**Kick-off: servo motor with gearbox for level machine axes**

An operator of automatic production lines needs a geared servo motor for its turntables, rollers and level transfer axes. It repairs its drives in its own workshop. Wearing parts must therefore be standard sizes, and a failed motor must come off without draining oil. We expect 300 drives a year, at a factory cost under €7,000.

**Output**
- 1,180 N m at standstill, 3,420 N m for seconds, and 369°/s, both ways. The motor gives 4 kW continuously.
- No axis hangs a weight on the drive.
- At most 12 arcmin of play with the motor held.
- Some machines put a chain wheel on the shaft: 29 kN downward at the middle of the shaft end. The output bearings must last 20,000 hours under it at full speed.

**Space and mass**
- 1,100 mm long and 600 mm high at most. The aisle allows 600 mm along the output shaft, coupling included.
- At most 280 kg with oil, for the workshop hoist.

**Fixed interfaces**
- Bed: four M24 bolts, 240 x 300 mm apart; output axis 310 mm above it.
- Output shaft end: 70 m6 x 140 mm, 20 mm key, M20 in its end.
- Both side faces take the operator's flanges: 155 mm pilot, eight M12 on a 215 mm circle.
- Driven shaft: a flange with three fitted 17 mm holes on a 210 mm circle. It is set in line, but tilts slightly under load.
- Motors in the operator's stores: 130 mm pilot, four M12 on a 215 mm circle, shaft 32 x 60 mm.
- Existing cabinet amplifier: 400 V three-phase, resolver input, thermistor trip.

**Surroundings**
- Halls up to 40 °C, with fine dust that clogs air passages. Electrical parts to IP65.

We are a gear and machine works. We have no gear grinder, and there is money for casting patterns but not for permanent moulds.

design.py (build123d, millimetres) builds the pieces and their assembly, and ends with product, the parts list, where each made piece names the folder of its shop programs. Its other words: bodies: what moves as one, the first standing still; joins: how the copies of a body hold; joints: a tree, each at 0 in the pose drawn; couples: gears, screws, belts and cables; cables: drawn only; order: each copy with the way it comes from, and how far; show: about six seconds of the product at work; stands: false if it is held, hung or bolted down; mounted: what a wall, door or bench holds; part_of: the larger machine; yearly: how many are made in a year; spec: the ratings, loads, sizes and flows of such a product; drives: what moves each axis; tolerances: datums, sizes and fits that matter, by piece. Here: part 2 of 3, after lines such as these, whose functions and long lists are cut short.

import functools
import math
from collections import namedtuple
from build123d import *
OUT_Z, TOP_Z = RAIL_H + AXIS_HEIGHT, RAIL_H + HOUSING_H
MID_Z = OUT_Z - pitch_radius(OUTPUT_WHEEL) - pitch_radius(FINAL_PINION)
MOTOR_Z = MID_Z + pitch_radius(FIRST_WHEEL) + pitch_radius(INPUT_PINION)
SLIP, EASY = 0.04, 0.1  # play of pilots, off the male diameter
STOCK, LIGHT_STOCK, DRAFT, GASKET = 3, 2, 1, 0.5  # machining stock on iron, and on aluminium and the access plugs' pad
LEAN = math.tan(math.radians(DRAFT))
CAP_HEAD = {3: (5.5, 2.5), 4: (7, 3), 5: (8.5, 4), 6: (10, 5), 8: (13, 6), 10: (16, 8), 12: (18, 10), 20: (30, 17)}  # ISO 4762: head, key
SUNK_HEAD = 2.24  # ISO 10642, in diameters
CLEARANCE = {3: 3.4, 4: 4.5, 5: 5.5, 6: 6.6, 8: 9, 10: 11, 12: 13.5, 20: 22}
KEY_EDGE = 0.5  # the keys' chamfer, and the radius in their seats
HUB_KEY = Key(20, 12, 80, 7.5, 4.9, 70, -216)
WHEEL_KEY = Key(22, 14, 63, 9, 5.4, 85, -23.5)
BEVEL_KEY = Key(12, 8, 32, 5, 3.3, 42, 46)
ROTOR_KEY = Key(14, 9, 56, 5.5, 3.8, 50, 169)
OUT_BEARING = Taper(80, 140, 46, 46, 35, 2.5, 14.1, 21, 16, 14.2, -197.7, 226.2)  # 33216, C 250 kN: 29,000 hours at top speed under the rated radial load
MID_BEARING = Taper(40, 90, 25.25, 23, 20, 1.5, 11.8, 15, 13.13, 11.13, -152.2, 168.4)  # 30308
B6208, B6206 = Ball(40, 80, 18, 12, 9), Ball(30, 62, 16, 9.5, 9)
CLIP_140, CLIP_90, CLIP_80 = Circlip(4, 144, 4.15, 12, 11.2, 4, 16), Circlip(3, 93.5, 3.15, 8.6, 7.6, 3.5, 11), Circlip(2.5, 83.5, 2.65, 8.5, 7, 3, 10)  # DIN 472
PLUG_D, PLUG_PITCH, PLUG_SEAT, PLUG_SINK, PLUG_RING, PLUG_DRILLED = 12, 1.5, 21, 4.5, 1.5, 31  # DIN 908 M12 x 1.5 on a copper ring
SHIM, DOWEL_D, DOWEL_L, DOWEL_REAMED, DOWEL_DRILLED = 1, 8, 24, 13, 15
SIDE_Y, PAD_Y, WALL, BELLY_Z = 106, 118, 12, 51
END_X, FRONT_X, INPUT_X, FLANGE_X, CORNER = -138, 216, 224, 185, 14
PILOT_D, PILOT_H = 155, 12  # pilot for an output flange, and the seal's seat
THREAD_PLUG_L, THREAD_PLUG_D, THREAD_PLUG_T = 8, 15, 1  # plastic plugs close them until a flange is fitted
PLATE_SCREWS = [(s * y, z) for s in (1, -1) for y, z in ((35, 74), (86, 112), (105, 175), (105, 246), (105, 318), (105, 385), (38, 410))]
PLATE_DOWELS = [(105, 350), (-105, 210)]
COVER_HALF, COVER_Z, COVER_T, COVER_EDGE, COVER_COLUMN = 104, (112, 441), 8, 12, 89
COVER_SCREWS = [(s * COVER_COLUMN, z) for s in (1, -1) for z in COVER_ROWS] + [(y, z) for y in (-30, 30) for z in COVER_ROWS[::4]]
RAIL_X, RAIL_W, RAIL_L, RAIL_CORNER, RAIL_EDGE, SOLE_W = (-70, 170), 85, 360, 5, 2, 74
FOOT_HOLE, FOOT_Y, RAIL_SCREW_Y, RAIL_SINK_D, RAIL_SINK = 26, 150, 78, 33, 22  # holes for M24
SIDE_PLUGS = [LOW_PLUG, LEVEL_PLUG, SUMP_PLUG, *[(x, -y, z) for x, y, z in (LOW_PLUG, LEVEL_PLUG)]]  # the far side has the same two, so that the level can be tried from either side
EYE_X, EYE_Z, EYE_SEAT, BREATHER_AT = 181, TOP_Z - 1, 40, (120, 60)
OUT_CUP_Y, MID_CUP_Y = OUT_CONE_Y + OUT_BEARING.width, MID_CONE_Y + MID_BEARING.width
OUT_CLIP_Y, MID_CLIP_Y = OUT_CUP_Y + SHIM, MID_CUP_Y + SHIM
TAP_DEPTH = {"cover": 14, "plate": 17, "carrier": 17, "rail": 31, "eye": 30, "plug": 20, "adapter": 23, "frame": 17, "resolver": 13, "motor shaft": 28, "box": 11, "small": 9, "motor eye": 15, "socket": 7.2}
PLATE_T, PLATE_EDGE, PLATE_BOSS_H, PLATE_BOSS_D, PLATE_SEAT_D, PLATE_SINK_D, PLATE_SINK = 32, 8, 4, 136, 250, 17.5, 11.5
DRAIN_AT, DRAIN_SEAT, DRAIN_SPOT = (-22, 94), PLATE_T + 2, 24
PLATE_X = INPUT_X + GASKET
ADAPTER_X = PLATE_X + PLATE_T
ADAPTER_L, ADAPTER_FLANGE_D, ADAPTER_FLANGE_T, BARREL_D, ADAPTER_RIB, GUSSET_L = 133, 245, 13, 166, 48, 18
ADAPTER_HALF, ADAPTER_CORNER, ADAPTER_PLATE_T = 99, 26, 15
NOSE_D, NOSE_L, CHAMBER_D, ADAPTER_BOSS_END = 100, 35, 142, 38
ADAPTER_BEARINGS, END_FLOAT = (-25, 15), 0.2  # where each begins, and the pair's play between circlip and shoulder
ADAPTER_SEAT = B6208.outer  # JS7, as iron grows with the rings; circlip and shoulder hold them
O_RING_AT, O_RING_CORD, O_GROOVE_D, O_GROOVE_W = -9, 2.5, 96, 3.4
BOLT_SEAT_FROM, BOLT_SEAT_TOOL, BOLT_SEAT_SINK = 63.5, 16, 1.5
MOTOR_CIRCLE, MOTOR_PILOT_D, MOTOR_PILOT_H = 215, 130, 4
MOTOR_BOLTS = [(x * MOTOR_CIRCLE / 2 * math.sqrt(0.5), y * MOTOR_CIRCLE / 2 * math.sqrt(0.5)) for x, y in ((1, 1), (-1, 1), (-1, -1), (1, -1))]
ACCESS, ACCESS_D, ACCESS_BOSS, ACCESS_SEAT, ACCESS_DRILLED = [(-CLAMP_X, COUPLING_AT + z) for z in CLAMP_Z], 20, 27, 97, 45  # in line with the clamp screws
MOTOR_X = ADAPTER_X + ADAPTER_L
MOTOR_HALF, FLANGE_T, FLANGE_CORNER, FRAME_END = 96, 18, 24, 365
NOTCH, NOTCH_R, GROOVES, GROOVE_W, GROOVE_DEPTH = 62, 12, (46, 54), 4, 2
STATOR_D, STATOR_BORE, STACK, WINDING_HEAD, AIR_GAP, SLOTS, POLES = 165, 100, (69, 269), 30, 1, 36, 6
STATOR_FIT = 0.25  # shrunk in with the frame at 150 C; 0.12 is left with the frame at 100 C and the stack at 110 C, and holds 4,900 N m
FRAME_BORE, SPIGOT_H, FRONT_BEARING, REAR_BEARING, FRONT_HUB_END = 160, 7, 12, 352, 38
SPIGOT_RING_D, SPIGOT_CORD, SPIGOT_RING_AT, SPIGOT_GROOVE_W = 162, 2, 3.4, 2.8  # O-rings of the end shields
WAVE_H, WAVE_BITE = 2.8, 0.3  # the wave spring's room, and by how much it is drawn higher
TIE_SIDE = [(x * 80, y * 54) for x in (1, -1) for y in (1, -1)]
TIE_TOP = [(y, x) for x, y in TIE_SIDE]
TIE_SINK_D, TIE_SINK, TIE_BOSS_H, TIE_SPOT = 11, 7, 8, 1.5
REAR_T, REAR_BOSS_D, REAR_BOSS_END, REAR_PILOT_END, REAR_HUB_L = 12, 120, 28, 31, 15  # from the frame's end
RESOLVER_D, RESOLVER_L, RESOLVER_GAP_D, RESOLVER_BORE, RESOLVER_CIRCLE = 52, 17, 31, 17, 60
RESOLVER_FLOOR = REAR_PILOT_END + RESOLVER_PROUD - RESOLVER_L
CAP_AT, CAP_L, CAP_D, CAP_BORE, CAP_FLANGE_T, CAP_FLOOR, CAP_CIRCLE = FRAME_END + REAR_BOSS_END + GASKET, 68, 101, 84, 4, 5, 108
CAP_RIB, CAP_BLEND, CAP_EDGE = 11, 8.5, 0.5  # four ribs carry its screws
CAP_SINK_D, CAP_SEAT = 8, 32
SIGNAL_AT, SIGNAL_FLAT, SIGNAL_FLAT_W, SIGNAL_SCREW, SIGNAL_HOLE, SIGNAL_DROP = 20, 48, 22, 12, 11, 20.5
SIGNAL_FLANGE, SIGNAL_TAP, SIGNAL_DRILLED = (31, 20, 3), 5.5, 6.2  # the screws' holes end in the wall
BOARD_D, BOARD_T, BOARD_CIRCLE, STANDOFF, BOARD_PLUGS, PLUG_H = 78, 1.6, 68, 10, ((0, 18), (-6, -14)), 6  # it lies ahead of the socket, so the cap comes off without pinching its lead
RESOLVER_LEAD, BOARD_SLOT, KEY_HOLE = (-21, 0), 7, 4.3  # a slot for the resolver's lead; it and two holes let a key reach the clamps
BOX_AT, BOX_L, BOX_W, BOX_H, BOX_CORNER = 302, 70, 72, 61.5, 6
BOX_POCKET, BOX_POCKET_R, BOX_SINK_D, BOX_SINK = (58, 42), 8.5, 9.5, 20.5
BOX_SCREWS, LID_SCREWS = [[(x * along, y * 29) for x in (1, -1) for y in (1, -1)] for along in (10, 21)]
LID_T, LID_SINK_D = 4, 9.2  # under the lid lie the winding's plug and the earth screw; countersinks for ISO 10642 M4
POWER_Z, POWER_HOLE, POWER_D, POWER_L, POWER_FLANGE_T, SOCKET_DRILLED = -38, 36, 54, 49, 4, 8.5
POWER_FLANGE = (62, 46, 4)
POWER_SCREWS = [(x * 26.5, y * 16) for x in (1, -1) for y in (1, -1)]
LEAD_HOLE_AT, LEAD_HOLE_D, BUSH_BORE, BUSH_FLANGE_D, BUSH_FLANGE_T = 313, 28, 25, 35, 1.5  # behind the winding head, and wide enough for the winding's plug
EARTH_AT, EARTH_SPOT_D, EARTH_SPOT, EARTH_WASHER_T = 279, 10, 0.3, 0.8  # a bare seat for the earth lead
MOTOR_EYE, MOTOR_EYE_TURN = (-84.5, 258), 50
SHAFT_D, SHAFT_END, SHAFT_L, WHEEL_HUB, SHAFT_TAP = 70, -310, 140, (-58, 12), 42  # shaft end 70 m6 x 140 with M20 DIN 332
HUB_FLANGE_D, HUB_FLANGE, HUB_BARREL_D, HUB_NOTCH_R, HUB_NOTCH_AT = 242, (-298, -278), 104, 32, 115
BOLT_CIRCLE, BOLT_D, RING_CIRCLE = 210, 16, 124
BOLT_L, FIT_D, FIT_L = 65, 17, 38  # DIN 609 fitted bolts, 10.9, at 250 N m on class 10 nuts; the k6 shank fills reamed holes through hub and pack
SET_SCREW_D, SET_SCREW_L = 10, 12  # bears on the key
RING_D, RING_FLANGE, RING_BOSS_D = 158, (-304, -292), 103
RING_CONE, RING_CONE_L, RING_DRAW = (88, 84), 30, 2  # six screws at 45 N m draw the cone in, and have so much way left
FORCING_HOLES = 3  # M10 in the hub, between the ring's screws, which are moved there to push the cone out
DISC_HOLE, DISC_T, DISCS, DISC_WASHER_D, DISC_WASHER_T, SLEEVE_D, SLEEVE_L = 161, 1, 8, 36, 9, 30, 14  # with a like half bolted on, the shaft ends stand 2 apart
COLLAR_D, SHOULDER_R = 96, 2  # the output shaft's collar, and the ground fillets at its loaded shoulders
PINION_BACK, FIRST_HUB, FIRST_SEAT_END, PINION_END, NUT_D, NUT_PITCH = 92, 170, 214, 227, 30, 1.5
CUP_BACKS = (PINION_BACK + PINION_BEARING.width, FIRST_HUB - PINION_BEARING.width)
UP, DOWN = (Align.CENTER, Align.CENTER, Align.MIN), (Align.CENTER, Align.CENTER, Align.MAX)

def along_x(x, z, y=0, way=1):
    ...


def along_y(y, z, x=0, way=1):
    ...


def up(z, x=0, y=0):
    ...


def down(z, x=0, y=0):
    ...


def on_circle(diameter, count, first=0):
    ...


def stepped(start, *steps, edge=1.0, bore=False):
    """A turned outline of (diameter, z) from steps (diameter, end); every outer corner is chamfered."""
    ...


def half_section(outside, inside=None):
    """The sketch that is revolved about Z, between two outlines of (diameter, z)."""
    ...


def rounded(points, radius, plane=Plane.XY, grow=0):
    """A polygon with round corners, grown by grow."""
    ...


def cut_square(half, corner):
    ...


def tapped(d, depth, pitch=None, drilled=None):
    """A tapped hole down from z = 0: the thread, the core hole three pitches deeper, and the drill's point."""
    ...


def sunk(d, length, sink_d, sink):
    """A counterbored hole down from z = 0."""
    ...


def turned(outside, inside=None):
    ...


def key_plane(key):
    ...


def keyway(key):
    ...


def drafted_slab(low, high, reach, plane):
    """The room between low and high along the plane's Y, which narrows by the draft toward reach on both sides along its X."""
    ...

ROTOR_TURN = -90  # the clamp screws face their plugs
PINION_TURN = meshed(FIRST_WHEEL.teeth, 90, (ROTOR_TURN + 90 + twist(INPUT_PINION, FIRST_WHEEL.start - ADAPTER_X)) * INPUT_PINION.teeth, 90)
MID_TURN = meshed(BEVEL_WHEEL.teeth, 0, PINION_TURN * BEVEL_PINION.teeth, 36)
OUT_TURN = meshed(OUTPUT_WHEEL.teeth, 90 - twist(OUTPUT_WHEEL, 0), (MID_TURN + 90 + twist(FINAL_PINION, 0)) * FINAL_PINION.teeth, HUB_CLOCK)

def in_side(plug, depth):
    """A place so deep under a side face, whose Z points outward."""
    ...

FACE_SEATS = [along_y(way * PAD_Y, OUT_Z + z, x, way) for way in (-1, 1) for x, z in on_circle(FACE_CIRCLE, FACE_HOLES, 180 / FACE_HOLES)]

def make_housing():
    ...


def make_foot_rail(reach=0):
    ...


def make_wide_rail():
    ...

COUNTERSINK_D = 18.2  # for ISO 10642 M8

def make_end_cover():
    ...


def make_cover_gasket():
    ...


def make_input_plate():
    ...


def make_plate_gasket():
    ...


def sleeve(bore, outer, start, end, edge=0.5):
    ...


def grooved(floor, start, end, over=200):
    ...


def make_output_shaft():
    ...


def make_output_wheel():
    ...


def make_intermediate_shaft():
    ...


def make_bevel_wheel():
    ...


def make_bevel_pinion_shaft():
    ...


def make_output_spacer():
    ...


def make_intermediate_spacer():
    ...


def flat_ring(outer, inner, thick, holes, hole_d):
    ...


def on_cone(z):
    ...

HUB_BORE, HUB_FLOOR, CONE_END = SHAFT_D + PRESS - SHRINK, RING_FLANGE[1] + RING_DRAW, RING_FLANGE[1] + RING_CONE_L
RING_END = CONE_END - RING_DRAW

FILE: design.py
HUB = (stepped(HUB_FLANGE[0], (HUB_FLANGE_D, HUB_FLANGE[1]), (HUB_BARREL_D, SHAFT_END + SHAFT_L)),
       [(RING_D + 1.2, HUB_FLANGE[0]), (RING_D, HUB_FLANGE[0] + 0.6), (RING_D, HUB_FLOOR), (RING_CONE[0] + 1, HUB_FLOOR), on_cone(HUB_FLOOR + 0.6), on_cone(CONE_END),
        *stepped(CONE_END, (HUB_BORE, SHAFT_END + SHAFT_L), edge=SHOULDER_R + 0.5, bore=True)])
INNER_RING = ([*stepped(SHAFT_END + 0.5, (RING_BOSS_D, RING_FLANGE[0]), (RING_D - 0.4, RING_FLANGE[1])), on_cone(RING_FLANGE[1]), on_cone(RING_END - 0.5), (RING_CONE[1] - 0.6, RING_END)],
              stepped(SHAFT_END + 0.5, (SHAFT_D, RING_END), edge=1.5, bore=True))
DISC_WASHER, BOLT_SLEEVE = sleeve(FIT_D + EASY, DISC_WASHER_D, 0, DISC_WASHER_T), sleeve(FIT_D + EASY, SLEEVE_D, 0, SLEEVE_L)
HUB_BOLTS, LOOSE_BOLTS = on_circle(BOLT_CIRCLE, 3), on_circle(BOLT_CIRCLE, 3, 60)  # the loose three take the driven machine's half
FORCING_THREADS = on_circle(RING_CIRCLE, FORCING_HOLES, 30)


def make_hub():
    with BuildPart() as hub:
        revolve(half_section(*HUB), Axis.Z)
        add(keyway(HUB_KEY), mode=Mode.SUBTRACT)
        for points, d in ((HUB_BOLTS, FIT_D), (on_circle(RING_CIRCLE, 6), CLEARANCE[10]), (FORCING_THREADS, 10)):
            with Locations(*[(x, y, HUB_FLANGE[0]) for x, y in points]):
                Cylinder(d / 2, HUB_FLANGE[1] - HUB_FLANGE[0], align=UP, mode=Mode.SUBTRACT)
        with BuildSketch(Plane.XY.offset(HUB_FLANGE[0])):  # notches for the other half's nuts
            with PolarLocations(HUB_NOTCH_AT + HUB_NOTCH_R, 3, 60):
                SlotCenterToCenter(2 * HUB_NOTCH_R, 2 * HUB_NOTCH_R)
        extrude(amount=HUB_FLANGE[1] - HUB_FLANGE[0], mode=Mode.SUBTRACT)
        with Locations(along_x(SHAFT_D / 2, HUB_KEY.at)):
            Cylinder(SET_SCREW_D / 2, HUB_BARREL_D / 2, align=UP, mode=Mode.SUBTRACT)
    return hub.part


def make_inner_ring():
    with BuildPart() as ring:
        revolve(half_section(*INNER_RING), Axis.Z)
        with Locations(*[(x, y, RING_FLANGE[0]) for x, y in on_circle(RING_CIRCLE, 6)]):
            Cylinder(5, RING_FLANGE[1] - RING_FLANGE[0], align=UP, mode=Mode.SUBTRACT)
    return ring.part


def make_coupling_disc(bolt_hole=FIT_D):
    with BuildPart() as disc:
        with BuildSketch():
            RegularPolygon(BOLT_CIRCLE / 2, 6)
            offset(amount=DISC_WASHER_D / 2)
            Circle(DISC_HOLE / 2, mode=Mode.SUBTRACT)
            with PolarLocations(BOLT_CIRCLE / 2, 6):
                Circle(bolt_hole / 2, mode=Mode.SUBTRACT)
        extrude(amount=DISC_T)
    return disc.part


def make_disc_washer():
    return turned(*DISC_WASHER)


def make_bolt_sleeve():
    return turned(*BOLT_SLEEVE)


# ================================================================ adapter: Z runs from its seat on the plate toward the motor; the mould parts at x = 0
ADAPTER_CLIP = (CLIP_80.groove, ADAPTER_BEARINGS[0] - CLIP_80.thick, ADAPTER_BEARINGS[0] - CLIP_80.thick + CLIP_80.slot)
O_GROOVE = (O_GROOVE_D, O_RING_AT - O_GROOVE_W / 2, O_RING_AT + O_GROOVE_W / 2)
ADAPTER_NOSE = [(NOSE_D - SLIP - 2, -NOSE_L), (NOSE_D - SLIP, -NOSE_L + 1), (NOSE_D - SLIP, 0)]
ADAPTER_BORE = stepped(-NOSE_L, (ADAPTER_SEAT, ADAPTER_BEARINGS[1] + B6208.width + END_FLOAT), (71, ADAPTER_BOSS_END + 2), edge=0.8, bore=True)[:-2] + [(71, ADAPTER_BOSS_END + 2)]
ADAPTER_PILOT = [(MOTOR_PILOT_D, ADAPTER_L - ADAPTER_PLATE_T - 12), (MOTOR_PILOT_D, ADAPTER_L - 1), (MOTOR_PILOT_D + 2, ADAPTER_L)]


def adapter_outside():
    half, across = ADAPTER_RIB / 2, Plane.XZ
    flange_back, plate_front = ADAPTER_FLANGE_T + BOLT_SEAT_SINK, ADAPTER_L - ADAPTER_PLATE_T - BOLT_SEAT_SINK
    square = cut_square(ADAPTER_HALF, ADAPTER_CORNER)
    ridge = ADAPTER_HALF + (ADAPTER_HALF - ADAPTER_CORNER) * LEAN
    with BuildPart() as adapter:
        with BuildSketch(Plane.XY.offset(ADAPTER_FLANGE_T)):  # barrel and four ribs
            Circle(BARREL_D / 2)
            for side in (1, -1):
                add(rounded([(side * 60, -half - 1), (side * ADAPTER_HALF, -half), (side * ADAPTER_HALF, half), (side * 60, half + 1)][::side], 2))
                add(rounded([(half, side * 60), (half, side * ADAPTER_HALF), (0, side * (ADAPTER_HALF + 0.5)), (-half, side * ADAPTER_HALF), (-half, side * 60)][::side], 2))
        extrude(amount=plate_front - ADAPTER_FLANGE_T + 1)
        with BuildPart():  # gussets on the upper and the two side ribs
            with Locations((0, 0, ADAPTER_FLANGE_T)):
                Cone(ADAPTER_FLANGE_D / 2 - 1, ADAPTER_HALF - 5, GUSSET_L + 4, align=UP)
            with BuildSketch():
                Polygon((-130, 20), (-130, -20), (0, -23), (130, -20), (130, 20), (21, 23), (21, 130), (-21, 130), (-21, 23), align=None)
            extrude(amount=60, mode=Mode.INTERSECT)
        with BuildSketch(Plane.YZ.offset(ACCESS_SEAT + LIGHT_STOCK)):  # pad for the two plugs
            SlotCenterPoint((ACCESS[0][0], (ACCESS[0][1] + plate_front - 3) / 2), ACCESS[0], ACCESS_BOSS + 5)
        extrude(amount=-42, taper=-DRAFT)
        with BuildPart():  # round flange
            with Locations((0, 0, -10)):
                Cylinder(ADAPTER_FLANGE_D / 2, 40, align=UP)
            add(drafted_slab(-STOCK, flange_back, ADAPTER_FLANGE_D / 2 + 1, across), mode=Mode.INTERSECT)
        with BuildPart():  # motor plate
            extrude(rounded([*square[:2], (0, ridge), *square[2:6], (0, -ridge), *square[6:]], 3, Plane.XY.offset(plate_front - 5)), 40)
            add(drafted_slab(plate_front, ADAPTER_L + STOCK, ADAPTER_HALF + 1, across), mode=Mode.INTERSECT)
        with BuildPart():  # nose
            Cylinder(NOSE_D / 2 + STOCK, NOSE_L + 10, align=DOWN)
            add(drafted_slab(-NOSE_L - STOCK, 10, NOSE_D, across), mode=Mode.INTERSECT)
    return adapter.part


def adapter_room():
    """The core, with its prints."""
    raw, mouth, floor, end = 66, MOTOR_PILOT_D - 2 * STOCK, ADAPTER_FLANGE_T + 4, ADAPTER_L - ADAPTER_PLATE_T - 2
    with BuildPart() as room:
        with BuildSketch(Plane.XZ) as section:
            Polygon(*[(d / 2, z) for d, z in [(0, -NOSE_L - 42), (raw, -NOSE_L - 40), (raw, ADAPTER_BOSS_END), (NOSE_D + 2, ADAPTER_BOSS_END), (NOSE_D + 6, floor), (CHAMBER_D, floor),
                                               (CHAMBER_D, end - 8), (mouth, end), (mouth, ADAPTER_L + 35), (0, ADAPTER_L + 38)]], align=None)
            fillet([v for v in section.vertices() if raw / 2 + 1 < v.X and v.Y < end - 1], 5)
        revolve(axis=Axis.Z)
    return room.part


def make_adapter_housing():
    with BuildPart() as adapter:
        add(adapter_outside())
        add(adapter_room(), mode=Mode.SUBTRACT)
        revolve(half_section([(300, -NOSE_L - 10), (300, 0)], [(0, -NOSE_L - 10), (0, -NOSE_L), *ADAPTER_NOSE]), Axis.Z, mode=Mode.SUBTRACT)
        revolve(half_section([*ADAPTER_PILOT, (300, ADAPTER_L), (300, ADAPTER_L + 10)]), Axis.Z, mode=Mode.SUBTRACT)
        revolve(half_section(ADAPTER_BORE), Axis.Z, mode=Mode.SUBTRACT)
        add([grooved(70, *ADAPTER_CLIP[1:], ADAPTER_CLIP[0]), grooved(*O_GROOVE)], mode=Mode.SUBTRACT)
        for side in (1, -1):  # seats for the washers, milled from the side
            with BuildSketch(Plane.YZ.offset(side * BOLT_SEAT_FROM)):
                with Locations(*[(y * (BOLT_SEAT_FROM + 40), z) for y in (1, -1) for z in (ADAPTER_FLANGE_T + BOLT_SEAT_TOOL / 2, ADAPTER_L - ADAPTER_PLATE_T - BOLT_SEAT_TOOL / 2)]):
                    SlotCenterToCenter(80, BOLT_SEAT_TOOL)
            extrude(amount=side * 70, mode=Mode.SUBTRACT)
        with Locations(*MOTOR_BOLTS):
            Cylinder(CLEARANCE[12] / 2, ADAPTER_L, align=UP, mode=Mode.SUBTRACT)
        with Locations(*[along_x(ACCESS_SEAT, z, y) for y, z in ACCESS]):
            Cylinder(ACCESS_BOSS / 2, 5, align=UP, mode=Mode.SUBTRACT)
            add(tapped(ACCESS_D, TAP_DEPTH["plug"], PLUG_PITCH, ACCESS_DRILLED), mode=Mode.SUBTRACT)
    return adapter.part


# ================================================================ motor: X runs along the output shaft, Y up, Z aft
def motor_outline(grooves):
    """The square section with its four notched corners, as (x, y, corner radius)."""
    side = [p for g in GROOVES for p in ((MOTOR_HALF, g - GROOVE_W / 2, 0), (MOTOR_HALF - GROOVE_DEPTH, g - GROOVE_W / 4, 0), (MOTOR_HALF - GROOVE_DEPTH, g + GROOVE_W / 4, 0), (MOTOR_HALF, g + GROOVE_W / 2, 0))] * grooves
    side.append((MOTOR_HALF, NOTCH, 1.5))
    quarter = [*side, (NOTCH, NOTCH, NOTCH_R), *[(y, x, r) for x, y, r in side[::-1]]]
    return [(x * c - y * s, x * s + y * c, r) for c, s in ((1, 0), (0, 1), (-1, 0), (0, -1)) for x, y, r in quarter]


def motor_sketch(grooves, z):
    outline = motor_outline(grooves)
    with BuildSketch(Plane.XY.offset(z)) as sketch:
        Polygon(*[p[:2] for p in outline], align=None)
        for radius in (1.5, NOTCH_R):
            fillet([v for v in sketch.vertices() if any(math.dist((v.X, v.Y), p[:2]) < 0.01 for p in outline if p[2] == radius)], radius)
    return sketch.sketch


FRAME_INSIDE = [(STATOR_D + 1.2, FLANGE_T), (STATOR_D, FLANGE_T + 0.6), (STATOR_D, STACK[0] - 20),  # a long taper leads the stator into its seat
                *stepped(STACK[0] - 10, (STATOR_D - STATOR_FIT, STACK[1]), (FRAME_BORE, FRAME_END - SPIGOT_H - 1), (STATOR_D, FRAME_END), edge=0.6, bore=True)[1:]]


def make_motor_frame():
    with BuildPart() as frame:
        extrude(motor_sketch(True, FLANGE_T), FRAME_END - FLANGE_T)
        revolve(half_section(FRAME_INSIDE), Axis.Z, mode=Mode.SUBTRACT)
        with Locations(*[place for x, y in TIE_SIDE + TIE_TOP for place in (down(FLANGE_T, x, y), up(FRAME_END, x, y))]):
            add(tapped(6, TAP_DEPTH["frame"]), mode=Mode.SUBTRACT)
        with Locations(*[along_y(-MOTOR_HALF, BOX_AT + z, x, -1) for z, x in BOX_SCREWS]):
            add(tapped(5, TAP_DEPTH["box"]), mode=Mode.SUBTRACT)
        with Locations(along_y(EARTH_SPOT - MOTOR_HALF, EARTH_AT, way=-1)):
            Cylinder(EARTH_SPOT_D / 2, EARTH_SPOT, align=UP, mode=Mode.SUBTRACT)
            add(tapped(4, TAP_DEPTH["small"]), mode=Mode.SUBTRACT)
        with Locations(along_y(-MOTOR_HALF, LEAD_HOLE_AT, way=-1)):
            Cylinder(LEAD_HOLE_D / 2, 20, align=DOWN, mode=Mode.SUBTRACT)
        with Locations(along_y(-NOTCH, MOTOR_EYE[1], MOTOR_EYE[0], -1)):
            add(tapped(8, TAP_DEPTH["motor eye"]), mode=Mode.SUBTRACT)
    return frame.part


def spigot(z, way):
    """An end shield's spigot, which enters the frame from z, as (diameter, z) with z rising."""
    return [(STATOR_D - SLIP, z), (STATOR_D - SLIP, z + way * (SPIGOT_H - 0.6)), (STATOR_D - SLIP - 1.2, z + way * SPIGOT_H)][::way]


def spigot_groove(z, way):
    """Its O-ring's groove as (floor, from, to)."""
    return SPIGOT_RING_D, z + way * SPIGOT_RING_AT - SPIGOT_GROOVE_W / 2, z + way * SPIGOT_RING_AT + SPIGOT_GROOVE_W / 2


def shield_pocket(hub_d, floor, depth, way):
    """The ribbed ring between an end shield's hub and its spigot."""
    with BuildPart() as pocket:
        with BuildSketch(Plane.XZ) as section:
            Polygon((hub_d / 2 + 1, floor), (STATOR_D / 2 - 9, floor), (STATOR_D / 2 - 9 + depth / 16, floor + way * depth), (hub_d / 2 + 1 - depth / 16, floor + way * depth), align=None)
            fillet([v for v in section.vertices() if abs(v.Y - floor) < 0.01], 3)
        revolve(axis=Axis.Z)
        for turn in range(0, 180, 60):
            with BuildSketch(Plane.XZ.rotated((0, 0, turn))):
                Polygon((-4.5, floor - way), (4.5, floor - way), (3.5, floor + way * 6), (-3.5, floor + way * 6), align=None)
            extrude(amount=STATOR_D / 2, both=True, mode=Mode.SUBTRACT)
    return pocket.part


FRONT_PARTING, REAR_PARTING, FRONT_RAW_BORE, REAR_RAW_BORE = 10, 6, 48, 38
FRONT_PILOT = [(MOTOR_PILOT_D - SLIP - 1.2, -MOTOR_PILOT_H), (MOTOR_PILOT_D - SLIP, -MOTOR_PILOT_H + 0.6), (MOTOR_PILOT_D - SLIP, 0)]  # a close fit that centres the motor on the bellows
FRONT_BORE = stepped(-MOTOR_PILOT_H, (62, 8), (54, FRONT_BEARING - 1.5), (71, FRONT_BEARING), (B6208.outer, FRONT_HUB_END), edge=0.6, bore=True)
FRONT_CLIP = (CLIP_80.groove, FRONT_BEARING + B6208.width + CLIP_80.thick - CLIP_80.slot, FRONT_BEARING + B6208.width + CLIP_80.thick)
REAR_PILOT = [(CAP_BORE - EASY, REAR_BOSS_END), (CAP_BORE - EASY, REAR_PILOT_END - 0.5), (CAP_BORE - EASY - 1, REAR_PILOT_END)]
REAR_BORE = stepped(-REAR_HUB_L, (B6206.outer, REAR_BEARING + B6206.width + WAVE_H - FRAME_END), (44, RESOLVER_FLOOR), (RESOLVER_D, REAR_PILOT_END), edge=0.5, bore=True)
TIE_SEATS = ((TIE_SIDE, REAR_T + TIE_BOSS_H, 15), (TIE_TOP, REAR_T - TIE_SPOT, 12))  # screws, their seat and its spot face
CAP_SCREWS, RESOLVER_CLAMPS, BOARD_SCREWS = on_circle(CAP_CIRCLE, 4, 45), on_circle(RESOLVER_CIRCLE, 3, 180), on_circle(BOARD_CIRCLE, 3, 90)


def front_casting():
    s, rim = LIGHT_STOCK, FLANGE_T + SPIGOT_H
    with BuildPart() as shield:
        outline = rounded(cut_square(MOTOR_HALF, FLANGE_CORNER), 3, Plane.XY.offset(FRONT_PARTING))
        extrude(outline, FLANGE_T + s - FRONT_PARTING, taper=1.5)
        extrude(outline, -FRONT_PARTING - s, taper=1.5)
        revolve(half_section([(MOTOR_PILOT_D + 2 * s, -MOTOR_PILOT_H - s), (MOTOR_PILOT_D + 2 * s + 1, 0), (STATOR_D + 2 * s + 1, FLANGE_T), (STATOR_D + 2 * s, rim), (102, rim), (100, FRONT_HUB_END + s)]), Axis.Z)
        add(shield_pocket(102, FRONT_PARTING + 1, rim - FRONT_PARTING, 1), mode=Mode.SUBTRACT)
        revolve(half_section([(FRONT_RAW_BORE + 1, -MOTOR_PILOT_H - s), (FRONT_RAW_BORE, FRONT_PARTING), (FRONT_RAW_BORE + 0.5, FRONT_BEARING + s), (73, FRONT_BEARING + s), (75, FRONT_HUB_END + s)]), Axis.Z, mode=Mode.SUBTRACT)
    return shield.part


def make_front_shield():
    with BuildPart() as shield:
        add(front_casting())
        revolve(half_section([(300, -20), (300, 0)], [(0, -20), (0, -MOTOR_PILOT_H), *FRONT_PILOT]), Axis.Z, mode=Mode.SUBTRACT)
        revolve(half_section([(300, FLANGE_T), (300, 60)], [*spigot(FLANGE_T, 1), (STATOR_D - SLIP - 1.2, FRONT_HUB_END), (0, FRONT_HUB_END), (0, 60)]), Axis.Z, mode=Mode.SUBTRACT)
        revolve(half_section(FRONT_BORE), Axis.Z, mode=Mode.SUBTRACT)
        add([grooved(70, *FRONT_CLIP[1:], FRONT_CLIP[0]), grooved(*spigot_groove(FLANGE_T, 1))], mode=Mode.SUBTRACT)
        with Locations(*MOTOR_BOLTS):
            Cylinder(CLEARANCE[12] / 2, FLANGE_T, align=UP, mode=Mode.SUBTRACT)
        with Locations(*[down(0, x, y) for x, y in TIE_SIDE + TIE_TOP]):
            add(sunk(CLEARANCE[6], FLANGE_T, TIE_SINK_D, TIE_SINK), mode=Mode.SUBTRACT)
    return shield.part


def rear_casting():
    s = LIGHT_STOCK
    with BuildPart() as shield:
        outline = motor_sketch(False, REAR_PARTING)
        extrude(outline, REAR_T - REAR_PARTING, taper=1.5)
        extrude(outline, -REAR_PARTING - s, taper=1.5)
        revolve(half_section([(80, -REAR_HUB_L - s), (82, -SPIGOT_H), (STATOR_D + 2 * s, -SPIGOT_H), (STATOR_D + 2 * s + 1, 0), (REAR_BOSS_D + 1, REAR_T - 1), (REAR_BOSS_D, REAR_BOSS_END + s),
                              (CAP_BORE + 2 * s + 1, REAR_BOSS_END + s), (CAP_BORE + 2 * s, REAR_PILOT_END + s)]), Axis.Z)
        add(shield_pocket(82, 3, SPIGOT_H + 4, -1), mode=Mode.SUBTRACT)
        revolve(half_section([(57, -REAR_HUB_L - s), (55, 3), (REAR_RAW_BORE + 0.5, 3), (REAR_RAW_BORE, REAR_PARTING), (REAR_RAW_BORE + 2, REAR_PILOT_END + s)]), Axis.Z, mode=Mode.SUBTRACT)
        with Locations(*[(x, y, REAR_T - 1) for x, y in TIE_SIDE]):
            Cone(7.2, 6.5, TIE_BOSS_H + s + 1, align=UP)
    return shield.part


def make_rear_shield():
    with BuildPart() as shield:
        add(rear_casting())
        revolve(half_section([(300, -30), (300, 0)], [(0, -30), (0, -REAR_HUB_L), (STATOR_D - SLIP - 1.2, -REAR_HUB_L), *spigot(0, -1)]), Axis.Z, mode=Mode.SUBTRACT)
        revolve(half_section([(130, REAR_BOSS_END), (130, 50)], [*REAR_PILOT, (0, REAR_PILOT_END), (0, 50)]), Axis.Z, mode=Mode.SUBTRACT)
        revolve(half_section(REAR_BORE), Axis.Z, mode=Mode.SUBTRACT)
        add(grooved(*spigot_groove(0, -1)), mode=Mode.SUBTRACT)
        for points, seat, d in TIE_SEATS:
            with Locations(*[(x, y, seat + 5) for x, y in points]):
                add(sunk(CLEARANCE[6], seat + 5, d, 5), mode=Mode.SUBTRACT)
        for points, z, d in ((CAP_SCREWS, REAR_BOSS_END, 4), (RESOLVER_CLAMPS, REAR_PILOT_END, 4), (BOARD_SCREWS, REAR_PILOT_END, 3)):
            with Locations(*[(x, y, z) for x, y in points]):
                add(tapped(d, TAP_DEPTH["small"]), mode=Mode.SUBTRACT)
    return shield.part


CAP_INSIDE = [(CAP_BORE + 1, 0), (CAP_BORE, 0.5), (CAP_BORE, CAP_L - CAP_FLOOR), (0, CAP_L - CAP_FLOOR)]
CAP_FLANGE = [(REAR_BOSS_D - 1, 0), (REAR_BOSS_D, 0.5), (REAR_BOSS_D, CAP_FLANGE_T)]


def cap_sketch(z):
    with BuildSketch(Plane.XY.offset(z)) as sketch:
        Circle(CAP_D / 2)
        with PolarLocations(CAP_CIRCLE / 2, 4, 45):
            Circle(CAP_RIB / 2)
        fillet([v for v in sketch.vertices() if abs(v.Y) > 1e-6 and math.hypot(v.X, v.Y) < CAP_D / 2 + 1e-3], CAP_BLEND)
    return sketch.sketch


def make_sensor_cap():
    with BuildPart() as cap:
        revolve(half_section(CAP_FLANGE), Axis.Z)
        extrude(cap_sketch(CAP_FLANGE_T), CAP_L - CAP_FLANGE_T)
        chamfer(cap.faces().sort_by(Axis.Z)[-1].edges(), CAP_EDGE)
        revolve(half_section(CAP_INSIDE[:-1]), Axis.Z, mode=Mode.SUBTRACT)
        with Locations(*[(x, y, CAP_L) for x, y in CAP_SCREWS]):
            add(sunk(CLEARANCE[4], CAP_L, CAP_SINK_D, CAP_L - CAP_SEAT), mode=Mode.SUBTRACT)
        with Locations(along_y(-SIGNAL_FLAT, SIGNAL_AT, way=-1)):
            Box(CAP_D, SIGNAL_FLAT_W, 10, align=UP, mode=Mode.SUBTRACT)
            Cylinder(SIGNAL_HOLE / 2, 12, align=DOWN, mode=Mode.SUBTRACT)
            with GridLocations(2 * SIGNAL_SCREW, 0, 2, 1):
                add(tapped(3, SIGNAL_TAP, drilled=SIGNAL_DRILLED), mode=Mode.SUBTRACT)
    return cap.part


def make_cap_gasket():
    return flat_ring(REAR_BOSS_D + 0.5, CAP_BORE + 1, GASKET, CAP_SCREWS, CLEARANCE[4])


def make_feedback_board():
    with BuildPart() as board:
        with BuildSketch():
            Circle(BOARD_D / 2)
            SlotCenterPoint((-BOARD_D / 2, 0), RESOLVER_LEAD, BOARD_SLOT, mode=Mode.SUBTRACT)
            for points, d in ((BOARD_SCREWS, 3.2), (RESOLVER_CLAMPS[1:], KEY_HOLE)):
                with Locations(*points):
                    Circle(d / 2, mode=Mode.SUBTRACT)
        extrude(amount=BOARD_T)
    return board.part


def box_sketch(screws=(), d=None, window=True):
    with BuildSketch() as sketch:
        RectangleRounded(BOX_L, BOX_W, BOX_CORNER)
        if window:
            RectangleRounded(*BOX_POCKET, BOX_POCKET_R, mode=Mode.SUBTRACT)
        if screws:
            with Locations(*screws):
                Circle(CLEARANCE[d] / 2, mode=Mode.SUBTRACT)
    return sketch.sketch


def make_connection_box():
    with BuildPart() as box:  # hangs from z = 0; X runs aft
        extrude(box_sketch(), -BOX_H)
        with Locations(*[down(-BOX_H, x, y) for x, y in BOX_SCREWS]):
            add(sunk(CLEARANCE[5], BOX_H, BOX_SINK_D, BOX_SINK), mode=Mode.SUBTRACT)
        with Locations(*[down(-BOX_H, x, y) for x, y in LID_SCREWS]):
            add(tapped(4, TAP_DEPTH["small"]), mode=Mode.SUBTRACT)
        with Locations(along_x(BOX_L / 2, POWER_Z)):
            Cylinder(POWER_HOLE / 2, 14, align=DOWN, mode=Mode.SUBTRACT)
            with Locations(*POWER_SCREWS):
                add(tapped(4, TAP_DEPTH["socket"], drilled=SOCKET_DRILLED), mode=Mode.SUBTRACT)
    return box.part


def make_box_gasket():
    with BuildPart() as gasket:
        extrude(box_sketch(BOX_SCREWS, 5), GASKET)
    return gasket.part


def make_box_lid():
    with BuildPart() as lid:
        extrude(box_sketch(LID_SCREWS, 4, window=False), LID_T)
        with Locations(*[(x, y, LID_T) for x, y in LID_SCREWS]):
            CounterSinkHole(CLEARANCE[4] / 2, LID_SINK_D / 2, counter_sink_angle=90)
    return lid.part


def make_lid_gasket():
    with BuildPart() as gasket:
        extrude(box_sketch(LID_SCREWS, 4), GASKET)
    return gasket.part


def socket_gasket(flange, hole, screws, d):
    with BuildPart() as gasket:
        with BuildSketch():
            RectangleRounded(*flange)
            Circle(hole / 2, mode=Mode.SUBTRACT)
            with Locations(*screws):
                Circle(CLEARANCE[d] / 2, mode=Mode.SUBTRACT)
        extrude(amount=GASKET)
    return gasket.part


def make_power_socket_gasket():
    return socket_gasket(POWER_FLANGE, POWER_HOLE, POWER_SCREWS, 4)


def make_feedback_socket_gasket():
    return socket_gasket(SIGNAL_FLANGE, SIGNAL_HOLE, on_circle(2 * SIGNAL_SCREW, 2), 3)


# ================================================================ bought units of the motor
SLOT_FLOOR, SLOT_WIDTHS = STATOR_D / 2 - 12, (4.2, 7.4)


def slot_sketch(z):
    with BuildSketch(Plane.XY.offset(z)) as slots:
        with PolarLocations(0, SLOTS):
            Polygon((STATOR_BORE / 2 + 1.5, -SLOT_WIDTHS[0] / 2), (SLOT_FLOOR, -SLOT_WIDTHS[1] / 2), (SLOT_FLOOR, SLOT_WIDTHS[1] / 2), (STATOR_BORE / 2 + 1.5, SLOT_WIDTHS[0] / 2), align=None)
    return slots.sketch


def make_stator():
    length = STACK[1] - STACK[0]
    with BuildPart() as stator:
        revolve(half_section(stepped(0, (STATOR_D, length), edge=0.6), [(STATOR_BORE, 0), (STATOR_BORE, length)]), Axis.Z)
        extrude(slot_sketch(0), length, mode=Mode.SUBTRACT)
        with PolarLocations(STATOR_BORE / 2, SLOTS):
            Box(4, 2, length, align=UP, mode=Mode.SUBTRACT)
    return stator.part

def make_stator_winding():
    length = STACK[1] - STACK[0]
    with BuildPart() as winding:
        extrude(slot_sketch(-3), length + 6)
        with BuildSketch(Plane.XZ):
            with Locations(*[(STATOR_BORE / 2 + 14, z) for z in (-WINDING_HEAD / 2 - 0.5, length + WINDING_HEAD / 2 + 0.5)]):
                RectangleRounded(25.5, WINDING_HEAD - 1, 8)
        revolve(axis=Axis.Z)
    return winding.part


def make_rotor():
    length, outer = STACK[1] - STACK[0], STATOR_BORE - 2 * AIR_GAP
    with BuildPart() as rotor:
        revolve(half_section(*sleeve(ROTOR_KEY.shaft, outer, 0, length, 0.8)), Axis.Z)
        add(keyway(ROTOR_KEY), mode=Mode.SUBTRACT)
        with PolarLocations(outer / 2, POLES):
            Box(9, 6, length, align=UP, mode=Mode.SUBTRACT)  # between the poles' magnets
        add([grooved(outer - 8, k * length / 4 - 0.5, k * length / 4 + 0.5) for k in (1, 2, 3)], mode=Mode.SUBTRACT)
        with PolarLocations(35.5, POLES, 30):
            Cylinder(5.5, length, align=UP, mode=Mode.SUBTRACT)
    return rotor.part


def make_resolver_stator():
    return turned(*sleeve(RESOLVER_GAP_D, RESOLVER_D - SLIP, 0, RESOLVER_L, 0.4))


def make_resolver_rotor():
    return turned(*sleeve(RESOLVER_BORE, RESOLVER_GAP_D - 1, 0, RESOLVER_L, 0.5))


POWER_PINS, SENSOR_PINS = on_circle(15, 4, 45), [(-2, 0), (2, 0)]  # U, V, W and earth; the thermistor
CONTACTS, PIN_TAIL, SOCKET_BACK = ((POWER_PINS, 3.6), (SENSOR_PINS, 1.6)), 6, -9
INSERT_D, INSERT_Z, LATCH_W, LATCH_T, LATCH_ROOM, BARB, BARB_AT = 21, (-19, 3), 4, 1.2, 2, 0.6, -7.5  # the winding's plug, where it sits in the socket's back
TERMINAL_REACH, TERMINAL_H, LEAD_BEND = 8, 9, 13


def latch_sketch(play):
    """The plug's key, which is also its latch, from the side."""
    (back, front), foot = INSERT_Z, INSERT_D / 2 - 1
    top = INSERT_D / 2 + LATCH_T + play
    with BuildSketch(Plane.YZ) as sketch:
        Polygon((foot, front), (top, front), (top, BARB_AT + 3), (top + BARB, BARB_AT + 0.5), (top + BARB, BARB_AT - play), (top, BARB_AT - play), (top, back + 4), (foot, back + 4), align=None)
    return sketch.sketch


def make_power_socket():
    with BuildPart() as socket:
        with BuildSketch():
            RectangleRounded(*POWER_FLANGE)
            with Locations(*POWER_SCREWS):
                Circle(CLEARANCE[4] / 2, mode=Mode.SUBTRACT)
        extrude(amount=POWER_FLANGE_T)
        revolve(half_section(stepped(SOCKET_BACK, (POWER_HOLE - 1, 0), (44, POWER_FLANGE_T + 0.5), (POWER_D, 15), (POWER_D - 4, 19), (POWER_D, POWER_L))), Axis.Z)
        with Locations((0, 0, POWER_L)):
            Cylinder(22, 24, align=DOWN, mode=Mode.SUBTRACT)
        revolve(half_section([(INSERT_D + 2, SOCKET_BACK), (INSERT_D + 0.2, SOCKET_BACK + 1), (INSERT_D + 0.2, INSERT_Z[1])]), Axis.Z, mode=Mode.SUBTRACT)
        extrude(latch_sketch(0.1), LATCH_W / 2 + 0.1, both=True, mode=Mode.SUBTRACT)
        for pins, d in CONTACTS:
            with Locations(*[(x, y, -PIN_TAIL) for x, y in pins]):
                Cylinder(d / 2, PIN_TAIL + POWER_L - 8, align=UP)
        with Locations((0, 21.5, POWER_L - 24)):
            Box(4, 3, 22, align=UP)  # key
    return socket.part


def make_winding_plug():
    back, front = INSERT_Z
    with BuildPart() as plug:
        revolve(half_section(stepped(back, (INSERT_D, front), edge=0.5)), Axis.Z)
        extrude(latch_sketch(0), LATCH_W / 2, both=True)
        with Locations((0, INSERT_D / 2, back)):
            Box(LATCH_W + 2, LATCH_ROOM, front - back - 3, align=(Align.CENTER, Align.MAX, Align.MIN), mode=Mode.SUBTRACT)  # room for the latch to bend
        for pins, d in CONTACTS:
            with Locations(*[(x, y, front) for x, y in pins]):
                Cylinder(d / 2, front + PIN_TAIL + 1, align=DOWN, mode=Mode.SUBTRACT)
    return plug.part


def make_feedback_socket():
    with BuildPart() as socket:  # stands on z = 0, its mouth points along +Y
        with BuildSketch():
            RectangleRounded(*SIGNAL_FLANGE)
            with GridLocations(2 * SIGNAL_SCREW, 0, 2, 1):
                Circle(CLEARANCE[3] / 2, mode=Mode.SUBTRACT)
        extrude(amount=3)
        Cylinder(8, SIGNAL_DROP, align=UP)
        Cylinder(SIGNAL_HOLE / 2 - 0.3, 6, align=DOWN)
        with Locations(along_y(0, SIGNAL_DROP)):
            add(turned([(10, -10), (16, -8), (18.5, -4), (18.5, 8), (17, 8), (17, 18)], [(0, -10), (0, 9), (14, 9), (14, 18)]))
            with Locations(*[(x, y, 9) for x, y in on_circle(9, 10)]):
                Cylinder(0.5, 6, align=UP)
    return socket.part


def make_ring_terminal():
    with BuildPart() as terminal:
        Cylinder(4, 0.8, align=UP)
        Box(8, 4, 0.8, align=(Align.MIN, Align.CENTER, Align.MIN))
        with Locations((TERMINAL_REACH, 0)):
            Cylinder(2.5, TERMINAL_H, align=UP)
        Cylinder(2.15, 0.8, align=UP, mode=Mode.SUBTRACT)
    return terminal.part


# ================================================================ standard parts
def hexagon(flats, height, z=0):
    """A hexagon whose corners are turned off at 30 degrees."""
    corners, cut = flats * 1.16, flats * 0.046
    with BuildPart() as part:
        with BuildSketch(Plane.XY.offset(z)):
            RegularPolygon(flats / 2, 6, major_radius=False)
        extrude(amount=height)
        revolve(half_section([(flats - 0.1, z), (corners, z + cut), (corners, z + height - cut), (flats - 0.1, z + height)]), Axis.Z, mode=Mode.INTERSECT)
    return part.part


def socketed(outline, key, depth):
    with BuildPart() as screw:
        revolve(half_section(outline), Axis.Z)
        with BuildSketch(Plane.XY.offset(outline[-1][1])):
            RegularPolygon(key / 2, 6, major_radius=False)
        extrude(amount=-depth, mode=Mode.SUBTRACT)
    return screw.part


def shank(d, length):
    tip = min(0.12 * d, 0.6)
    return [(d - 2 * tip, -length), (d, tip - length), (d, 0)]


@functools.cache
def make_cap_screw(d, length):
    head, key = CAP_HEAD[d]
    return socketed([*shank(d, length), (head, 0), (head, 0.9 * d), (head - 0.18 * d, d)], key, 0.55 * d)


@functools.cache
def make_countersunk_screw(d, length):
    return socketed([*shank(d, length)[:2], (d, (1 - SUNK_HEAD) * d / 2), (SUNK_HEAD * d, 0)], 5 * d / 8, 0.44 * d)


def make_set_screw():
    return socketed(shank(SET_SCREW_D, SET_SCREW_L), 5, 4.5)


def make_coupling_bolt():
    with BuildPart() as bolt:
        add(hexagon(24, 10))
        revolve(half_section([*shank(BOLT_D, BOLT_L)[:2], (BOLT_D, -FIT_L), (FIT_D, 0.5 - FIT_L), (FIT_D, 0)]), Axis.Z)
    return bolt.part


def make_nut(d, flats, height):
    with BuildPart() as nut:
        add(hexagon(flats, height))
        Cylinder(d / 2, height, align=UP, mode=Mode.SUBTRACT)
    return nut.part


@functools.cache
def make_ring(bore, outer, thick):
    return turned([(outer, 0), (outer, thick)], [(bore, 0), (bore, thick)])


def make_locknut():
    with BuildPart() as nut:
        revolve(half_section([(38, 0), (45, 2), (45, 7)], [(NUT_D, 0), (NUT_D, 7)]), Axis.Z)
        with PolarLocations(22.5, 4):
            Box(4, 5, 14, mode=Mode.SUBTRACT)
    return nut.part


def make_dowel(d, length):
    return turned(stepped(0, (d, length), edge=d / 10))


def make_lead_bush():
    """Its flange stands on z = 0."""
    return turned([(LEAD_HOLE_D - 1, -15), (LEAD_HOLE_D, -14), (LEAD_HOLE_D, 0), (BUSH_FLANGE_D, 0), (BUSH_FLANGE_D, BUSH_FLANGE_T)], stepped(-15, (BUSH_BORE, BUSH_FLANGE_T), edge=0.5, bore=True))


def make_key(key):
    with BuildPart() as part:
        with BuildSketch():
            SlotOverall(key.length, key.width)
        extrude(amount=key.height)
        chamfer(part.faces().sort_by(Axis.Z)[0].edges() + part.faces().sort_by(Axis.Z)[-1].edges(), KEY_EDGE)
    return part.part


def plug_thread(d, length):
    return [(d - 2, -length), (d, 1 - length), (d, 0)]


def make_plug(d, length, collar, thick, key):
    return socketed([*plug_thread(d, length), (collar, 0), (collar, thick - 0.5), (collar - 1, thick)], key, 7)


def make_thread_plug():
    with BuildPart() as plug:
        revolve(half_section([*plug_thread(12, THREAD_PLUG_L), (THREAD_PLUG_D, 0), (THREAD_PLUG_D - 1, THREAD_PLUG_T)]), Axis.Z)
        with Locations((0, 0, THREAD_PLUG_T)):
            Box(1.5, 8, 2.5, align=DOWN, mode=Mode.SUBTRACT)
    return plug.part


def make_drain_plug():
    with BuildPart() as plug:
        revolve(half_section([*plug_thread(PLUG_D, 12), (17, 0), (17, 3)]), Axis.Z)
        add(hexagon(13, 7, 2))
    return plug.part


def make_breather():
    with BuildPart() as breather:
        revolve(half_section([*plug_thread(PLUG_D, 10), (12, 5), (16, 5), (16, 8), (13, 9.5)]), Axis.Z)
        add(hexagon(17, 4))
        with Locations((0, 0, 6.5)):
            Cylinder(2, 17, align=DOWN, mode=Mode.SUBTRACT)
            Cylinder(1, 20, rotation=(90, 0, 0), mode=Mode.SUBTRACT)
    return breather.part


def make_eye_bolt(d, length, collar, collar_h, outer, inner, height):
    wire = (outer - inner) / 2
    with BuildPart() as bolt:
        revolve(half_section([*shank(d, length), (collar, 0), (collar, 0.45 * collar_h), (0.56 * wire, collar_h)]), Axis.Z)
        with Locations(Location((0, 0, height - outer / 2 + 0.1), (90, 0, 0))):
            Torus(outer / 2 - wire / 2, wire / 2)
    return bolt.part


def make_standoff():
    with BuildPart() as standoff:
        Cylinder(0.59 * 5.5, STANDOFF, align=UP)
        chamfer(standoff.edges().filter_by(GeomType.CIRCLE), 0.44)
        with BuildSketch():
            RegularPolygon(5.5 / 2, 6, major_radius=False, rotation=30)
        extrude(amount=STANDOFF, mode=Mode.INTERSECT)
        revolve(half_section([(2.4, -6), (3, -5.7), (3, -0.75), (2.35, -0.75), (2.35, 0)]), Axis.Z)
        with Locations((0, 0, STANDOFF)):
            Cylinder(1.5, 6, align=DOWN, mode=Mode.SUBTRACT)
    return standoff.part


@functools.cache
def make_cup(bearing):
    """A taper roller bearing's outer ring, with its back on z = 0."""
    slope = math.tan(math.radians(bearing.angle))
    return turned([(bearing.outer - 3, 0), (bearing.outer, 1.5), (bearing.outer, bearing.cup)], [(0.08 + 2 * (z - bearing.apex) * slope, z) for z in (0, bearing.cup)])


@functools.cache
def make_cone(bearing):
    """Its inner ring with rollers and cage."""
    half, roller = math.radians(bearing.angle - bearing.lean), bearing.roller
    slope, long = math.tan(math.radians(bearing.lean) - half), 0.68 * bearing.cone
    front, low, high = [bearing.width - share * bearing.cone for share in (1, 0.87, 0.19)]
    d_low, d_high = [2 * (z - bearing.apex) * slope + 0.1 for z in (low, high)]
    cage, flare = (bearing.bore + bearing.outer) / 2 + 0.4 * roller, 0.82 * bearing.cone * math.tan(math.radians(bearing.lean))
    cage_outline = [(cage + side * flare, (low + high) / 2 + side * 0.41 * bearing.cone) for side in (-1, 1)]
    with BuildPart() as ring:
        revolve(half_section(cage_outline, [(d - 0.24 * roller, z) for d, z in cage_outline]), Axis.Z)
        with Locations(*[Rot(0, 0, 360 * k / bearing.count) * Pos(0, 0, bearing.apex) * Rot(0, bearing.lean, 0) * Pos(0, 0, bearing.middle) for k in range(bearing.count)]):
            Cone((bearing.middle - long / 2) * math.tan(half), (bearing.middle + long / 2) * math.tan(half), long)
        races = [(d_low + 0.24 * roller, front), (d_low + 0.24 * roller, low), (d_low, low), (d_high, high), (d_high + 0.7 * roller, high), (d_high + 0.7 * roller, bearing.width)]
        revolve(half_section(races, [(bearing.bore, front), (bearing.bore, bearing.width - bearing.corner), (bearing.bore + 2 * bearing.corner, bearing.width)]), Axis.Z)
    return ring.part


@functools.cache
def make_outer_ring(bearing):
    """A sealed ball bearing's outer ring with its two seals."""
    pitch, w = (bearing.bore + bearing.outer) / 2, bearing.width
    land, lip = pitch + 0.6 * bearing.ball, pitch - 0.6 * bearing.ball + 0.1
    with BuildPart() as ring:
        revolve(half_section(stepped(0, (bearing.outer, w)), [(land, 0), (land, 0.5), (lip, 0.5), (lip, 1.5), (land, 1.5), (land, w - 1.5), (lip, w - 1.5), (lip, w - 0.5), (land, w - 0.5), (land, w)]), Axis.Z)
        with Locations((0, 0, w / 2)):
            Torus(pitch / 2, bearing.ball / 2 + 0.03, mode=Mode.SUBTRACT)
    return ring.part


@functools.cache
def make_inner_ring_with_balls(bearing):
    pitch, w = (bearing.bore + bearing.outer) / 2, bearing.width
    with BuildPart() as ring:
        revolve(half_section([(pitch - 0.6 * bearing.ball, 0), (pitch - 0.6 * bearing.ball, w)], stepped(0, (bearing.bore, w), bore=True)), Axis.Z)
        with Locations((0, 0, w / 2)):
            with PolarLocations(pitch / 2, bearing.count, 10):
                Sphere(bearing.ball / 2)
    return ring.part


@functools.cache
def make_bore_circlip(clip):
    outer = clip.groove / 2
    reach, across = outer - clip.lug + clip.hole, clip.gap / 2 + clip.hole
    turn = math.asin(across / reach)
    with BuildPart() as ring:
        with BuildSketch():
            Circle(outer + clip.back)
            with Locations((0, -0.2 * clip.back)):
                Circle(outer - 0.8 * clip.back, mode=Mode.SUBTRACT)
            with Locations(Rot(0, 0, math.degrees(turn)) * Pos(-clip.gap / 4, -outer)):
                Rectangle(2 * clip.hole + clip.gap / 2, 2 * clip.lug)
            mirror(about=Plane.YZ)
            Circle(outer, mode=Mode.INTERSECT)
            Rectangle(clip.gap, 2 * outer, align=(Align.CENTER, Align.MAX), mode=Mode.SUBTRACT)
            with Locations(*[(side * across, -reach * math.cos(turn)) for side in (-1, 1)]):
                Circle(clip.hole / 2, mode=Mode.SUBTRACT)
        extrude(amount=clip.thick)
    return ring.part


def make_shaft_circlip(clip):
    inner, across = clip.groove / 2, clip.gap / 2 + clip.hole
    with BuildPart() as ring:
        with BuildSketch():
            with Locations((0, 0.2 * clip.back)):
                Circle(inner + 0.8 * clip.back)
            with Locations((-across, -0.6 * inner), (across, -0.6 * inner)):
                Rectangle(2 * clip.hole, inner + clip.lug, align=(Align.CENTER, Align.MAX))
            Circle(inner + clip.lug, mode=Mode.INTERSECT)
            Circle(inner, mode=Mode.SUBTRACT)
            Rectangle(clip.gap, inner + 2 * clip.lug, align=(Align.CENTER, Align.MAX), mode=Mode.SUBTRACT)
            with Locations(*[(side * across, -math.sqrt((inner + clip.lug - clip.hole) ** 2 - across**2)) for side in (-1, 1)]):
                Circle(clip.hole / 2, mode=Mode.SUBTRACT)
        extrude(amount=clip.thick)
    return ring.part


def make_shaft_seal(d, outer, w):
    """Type AS, with the air side on z = 0."""
    case = [(-0.1, 0), (0, 0.1), (0, 0.9), (-0.1, 1), (-0.36, 1), (-0.4, 0.95), (-0.4, 0.28)]
    lips = [(0.3, 0.28), (0.25, 0.42), (0.3, 0.56), (0.41, 0.66), (0.36, 0.88), (0.3, 0.95), (0.23, 0.95), (0, 0.72), (0.205, 0.28), (0.2, 0.19), (0, 0.1), (0, 0.04), (0.22, 0)]
    with BuildPart() as seal:
        with BuildSketch(Plane.XZ):
            Polygon(*[(outer / 2 + a * w, b * w) for a, b in case], *[(d / 2 + a * w, b * w) for a, b in lips], align=None)
        revolve(axis=Axis.Z)
    return seal.part


@functools.cache
def make_bore_cap(d, w):
    """Its outer face lies on z = 0."""
    return turned([(d - 2, 0), (d, 1), (d, w - 1), (d - 2, w), (d - 6, w), (d - 6, 2.5)], [(0, 0), (0, 2.5)])


def make_o_ring(bore, cord):
    with BuildPart() as ring:
        with BuildSketch(Plane.XZ):
            with Locations(((bore + cord) / 2, 0)):
                Circle(cord / 2)
        revolve(axis=Axis.Z)
    return ring.part


def make_wave_washer():
    turns, thick = [math.radians(10 * k) for k in range(36)], 0.7
    wave = (WAVE_H + WAVE_BITE - thick) / 2
    rims = [Edge.make_spline([(r * math.cos(a), r * math.sin(a), wave + wave * math.cos(3 * a)) for a in turns], periodic=True) for r in (52.3 / 2, 61.6 / 2)]
    with BuildPart() as washer:
        extrude(Face.make_surface_from_curves(*rims), amount=thick, dir=(0, 0, 1))
    return washer.part


# ================================================================ assembly
OUT_FIXED, MID_FIXED, PINION_FIXED = along_y(0, OUT_Z), along_y(0, MID_Z), along_x(0, MID_Z)
ADAPTER, MOTOR = along_x(ADAPTER_X, MOTOR_Z), along_x(MOTOR_X, MOTOR_Z)
OUT, MID, PINION = OUT_FIXED * Rot(0, 0, OUT_TURN), MID_FIXED * Rot(0, 0, MID_TURN), PINION_FIXED * Rot(0, 0, PINION_TURN)
INPUT, ROTOR = ADAPTER * Rot(0, 0, ROTOR_TURN), MOTOR * Rot(0, 0, ROTOR_TURN)
BOX_X, BOX_Z = MOTOR_X + BOX_AT, MOTOR_Z - MOTOR_HALF - GASKET
LID = down(BOX_Z - BOX_H, BOX_X)
POWER = along_x(BOX_X + BOX_L / 2 + GASKET, BOX_Z + POWER_Z)
SIGNAL = MOTOR * along_y(-SIGNAL_FLAT - GASKET, CAP_AT + SIGNAL_AT, way=-1)
EARTH = down(MOTOR_Z - MOTOR_HALF + EARTH_SPOT, MOTOR_X + EARTH_AT) * Rot(0, 0, 90)
COVER = Location(Plane((END_X, 0, OUT_Z), x_dir=(0, -1, 0), z_dir=(-1, 0, 0)))
BOARD_AT, WASHER_T = FRAME_END + REAR_PILOT_END + STANDOFF, 2.5


def both_sides(y):
    """Two places on a shaft, front first, whose Z points to the housing's middle."""
    return [up(-y), down(y)]


if __name__ == "__main__":
    disc, disc_washer, bolt_sleeve = make_coupling_disc(), make_disc_washer(), make_bolt_sleeve()
    countersunk, coupling_bolt, coupling_nut, motor_nut = make_countersunk_screw(8, 20), make_coupling_bolt(), make_nut(BOLT_D, 24, 14.8), make_nut(12, 18, 10.8)
    dowel, oil_plug, thread_plug, standoff = make_dowel(DOWEL_D, DOWEL_L), make_plug(PLUG_D, 12, 17, 3, 6), make_thread_plug(), make_standoff()
    plug_seats = [in_side(plug, PLUG_SINK) for plug in SIDE_PLUGS] + [up(EYE_Z, *BREATHER_AT), along_x(PLATE_X + DRAIN_SEAT, DRAIN_AT[1], DRAIN_AT[0])]
    pinion_cups = [down(CUP_BACKS[0]), up(CUP_BACKS[1])]
    washer_seats = [face for x, y in MOTOR_BOLTS for face in (up(ADAPTER_FLANGE_T, x, y), down(ADAPTER_L - ADAPTER_PLATE_T, x, y), up(ADAPTER_L + FLANGE_T, x, y))]
    assembly = Compound(children=[
        Location() * make_housing(),  # Housing-1
        Pos(RAIL_X[0], 0, 0) * make_foot_rail(),  # Foot rail-1
        Pos(RAIL_X[1], 0, 0) * make_wide_rail(),  # Wide rail-1
        *[down(RAIL_SINK, x, y) * make_cap_screw(20, 50) for x in RAIL_X for y in (RAIL_SCREW_Y, -RAIL_SCREW_Y)],  # Rail screw
        COVER * make_cover_gasket(),  # Cover gasket-1
        COVER * up(GASKET) * make_end_cover(),  # End cover-1
        *[COVER * up(GASKET + COVER_T - (COUNTERSINK_D - SUNK_HEAD * 8) / 2, y, z - OUT_Z) * countersunk for y, z in COVER_SCREWS],  # Cover screw
        along_x(INPUT_X, MOTOR_Z) * make_plate_gasket(),  # Plate gasket-1
        along_x(PLATE_X, MOTOR_Z) * make_input_plate(),  # Input plate-1
        *[along_x(INPUT_X - DOWEL_L / 2, z, y) * dowel for y, z in PLATE_DOWELS],  # Dowel
        *[along_x(ADAPTER_X - PLATE_SINK, z, y) * make_cap_screw(10, 35) for y, z in PLATE_SCREWS],  # Plate screw
        *[seat * make_ring(PLUG_D + 0.2, 16, PLUG_RING) for seat in plug_seats],  # Sealing ring
        *[seat * up(PLUG_RING) * oil_plug for seat in plug_seats[:-2]],  # Oil plug
        plug_seats[-2] * up(PLUG_RING) * make_breather(),  # Breather-1
        plug_seats[-1] * up(PLUG_RING) * make_drain_plug(),  # Drain plug-1
        *[seat * thread_plug for seat in FACE_SEATS],  # Thread plug
        up(EYE_Z, EYE_X) * Rot(0, 0, 90) * make_eye_bolt(16, 27, 35, 12, 63, 35, 62),  # Lifting eye-1
        OUT * make_output_shaft(),  # Output shaft-1
        OUT * make_output_wheel(),  # Output wheel-1
        OUT * key_plane(WHEEL_KEY).location * make_key(WHEEL_KEY),  # Output wheel key-1
        OUT * make_output_spacer(),  # Output spacer-1
        *[OUT * at * make_cone(OUT_BEARING) for at in both_sides(OUT_CUP_Y)],  # Output bearing cone
        *[OUT_FIXED * at * make_cup(OUT_BEARING) for at in both_sides(OUT_CUP_Y)],  # Output bearing cup
        *[OUT_FIXED * at * make_ring(120, OUT_BEARING.outer - 0.2, SHIM) for at in both_sides(OUT_CLIP_Y)],  # Output shim
        *[OUT_FIXED * at * make_bore_circlip(CLIP_140) for at in both_sides(OUT_CLIP_Y + CLIP_140.thick)],  # Output circlip
        OUT_FIXED * up(-PAD_Y - PILOT_H) * make_shaft_seal(OUT_BEARING.bore, OUT_BEARING.outer, 13),  # Output seal-1
        OUT_FIXED * down(PAD_Y + PILOT_H) * make_bore_cap(OUT_BEARING.outer, 13),  # Output bore cap-1
        MID * make_intermediate_shaft(),  # Intermediate shaft-1
        MID * make_bevel_wheel(),  # Bevel wheel-1
        MID * key_plane(BEVEL_KEY).location * make_key(BEVEL_KEY),  # Bevel wheel key-1
        MID * make_intermediate_spacer(),  # Intermediate spacer-1
        *[MID * at * make_cone(MID_BEARING) for at in both_sides(MID_CUP_Y)],  # Intermediate bearing cone
        *[MID_FIXED * at * make_cup(MID_BEARING) for at in both_sides(MID_CUP_Y)],  # Intermediate bearing cup
        *[MID_FIXED * at * make_ring(70, MID_BEARING.outer - 0.2, SHIM) for at in both_sides(MID_CLIP_Y)],  # Intermediate shim
        *[MID_FIXED * at * make_bore_circlip(CLIP_90) for at in both_sides(MID_CLIP_Y + CLIP_90.thick)],  # Intermediate circlip
        *[MID_FIXED * at * make_bore_cap(MID_BEARING.outer, 10) for at in both_sides(PAD_Y)],  # Intermediate bore cap
        PINION * make_bevel_pinion_shaft(),  # Bevel pinion shaft-1
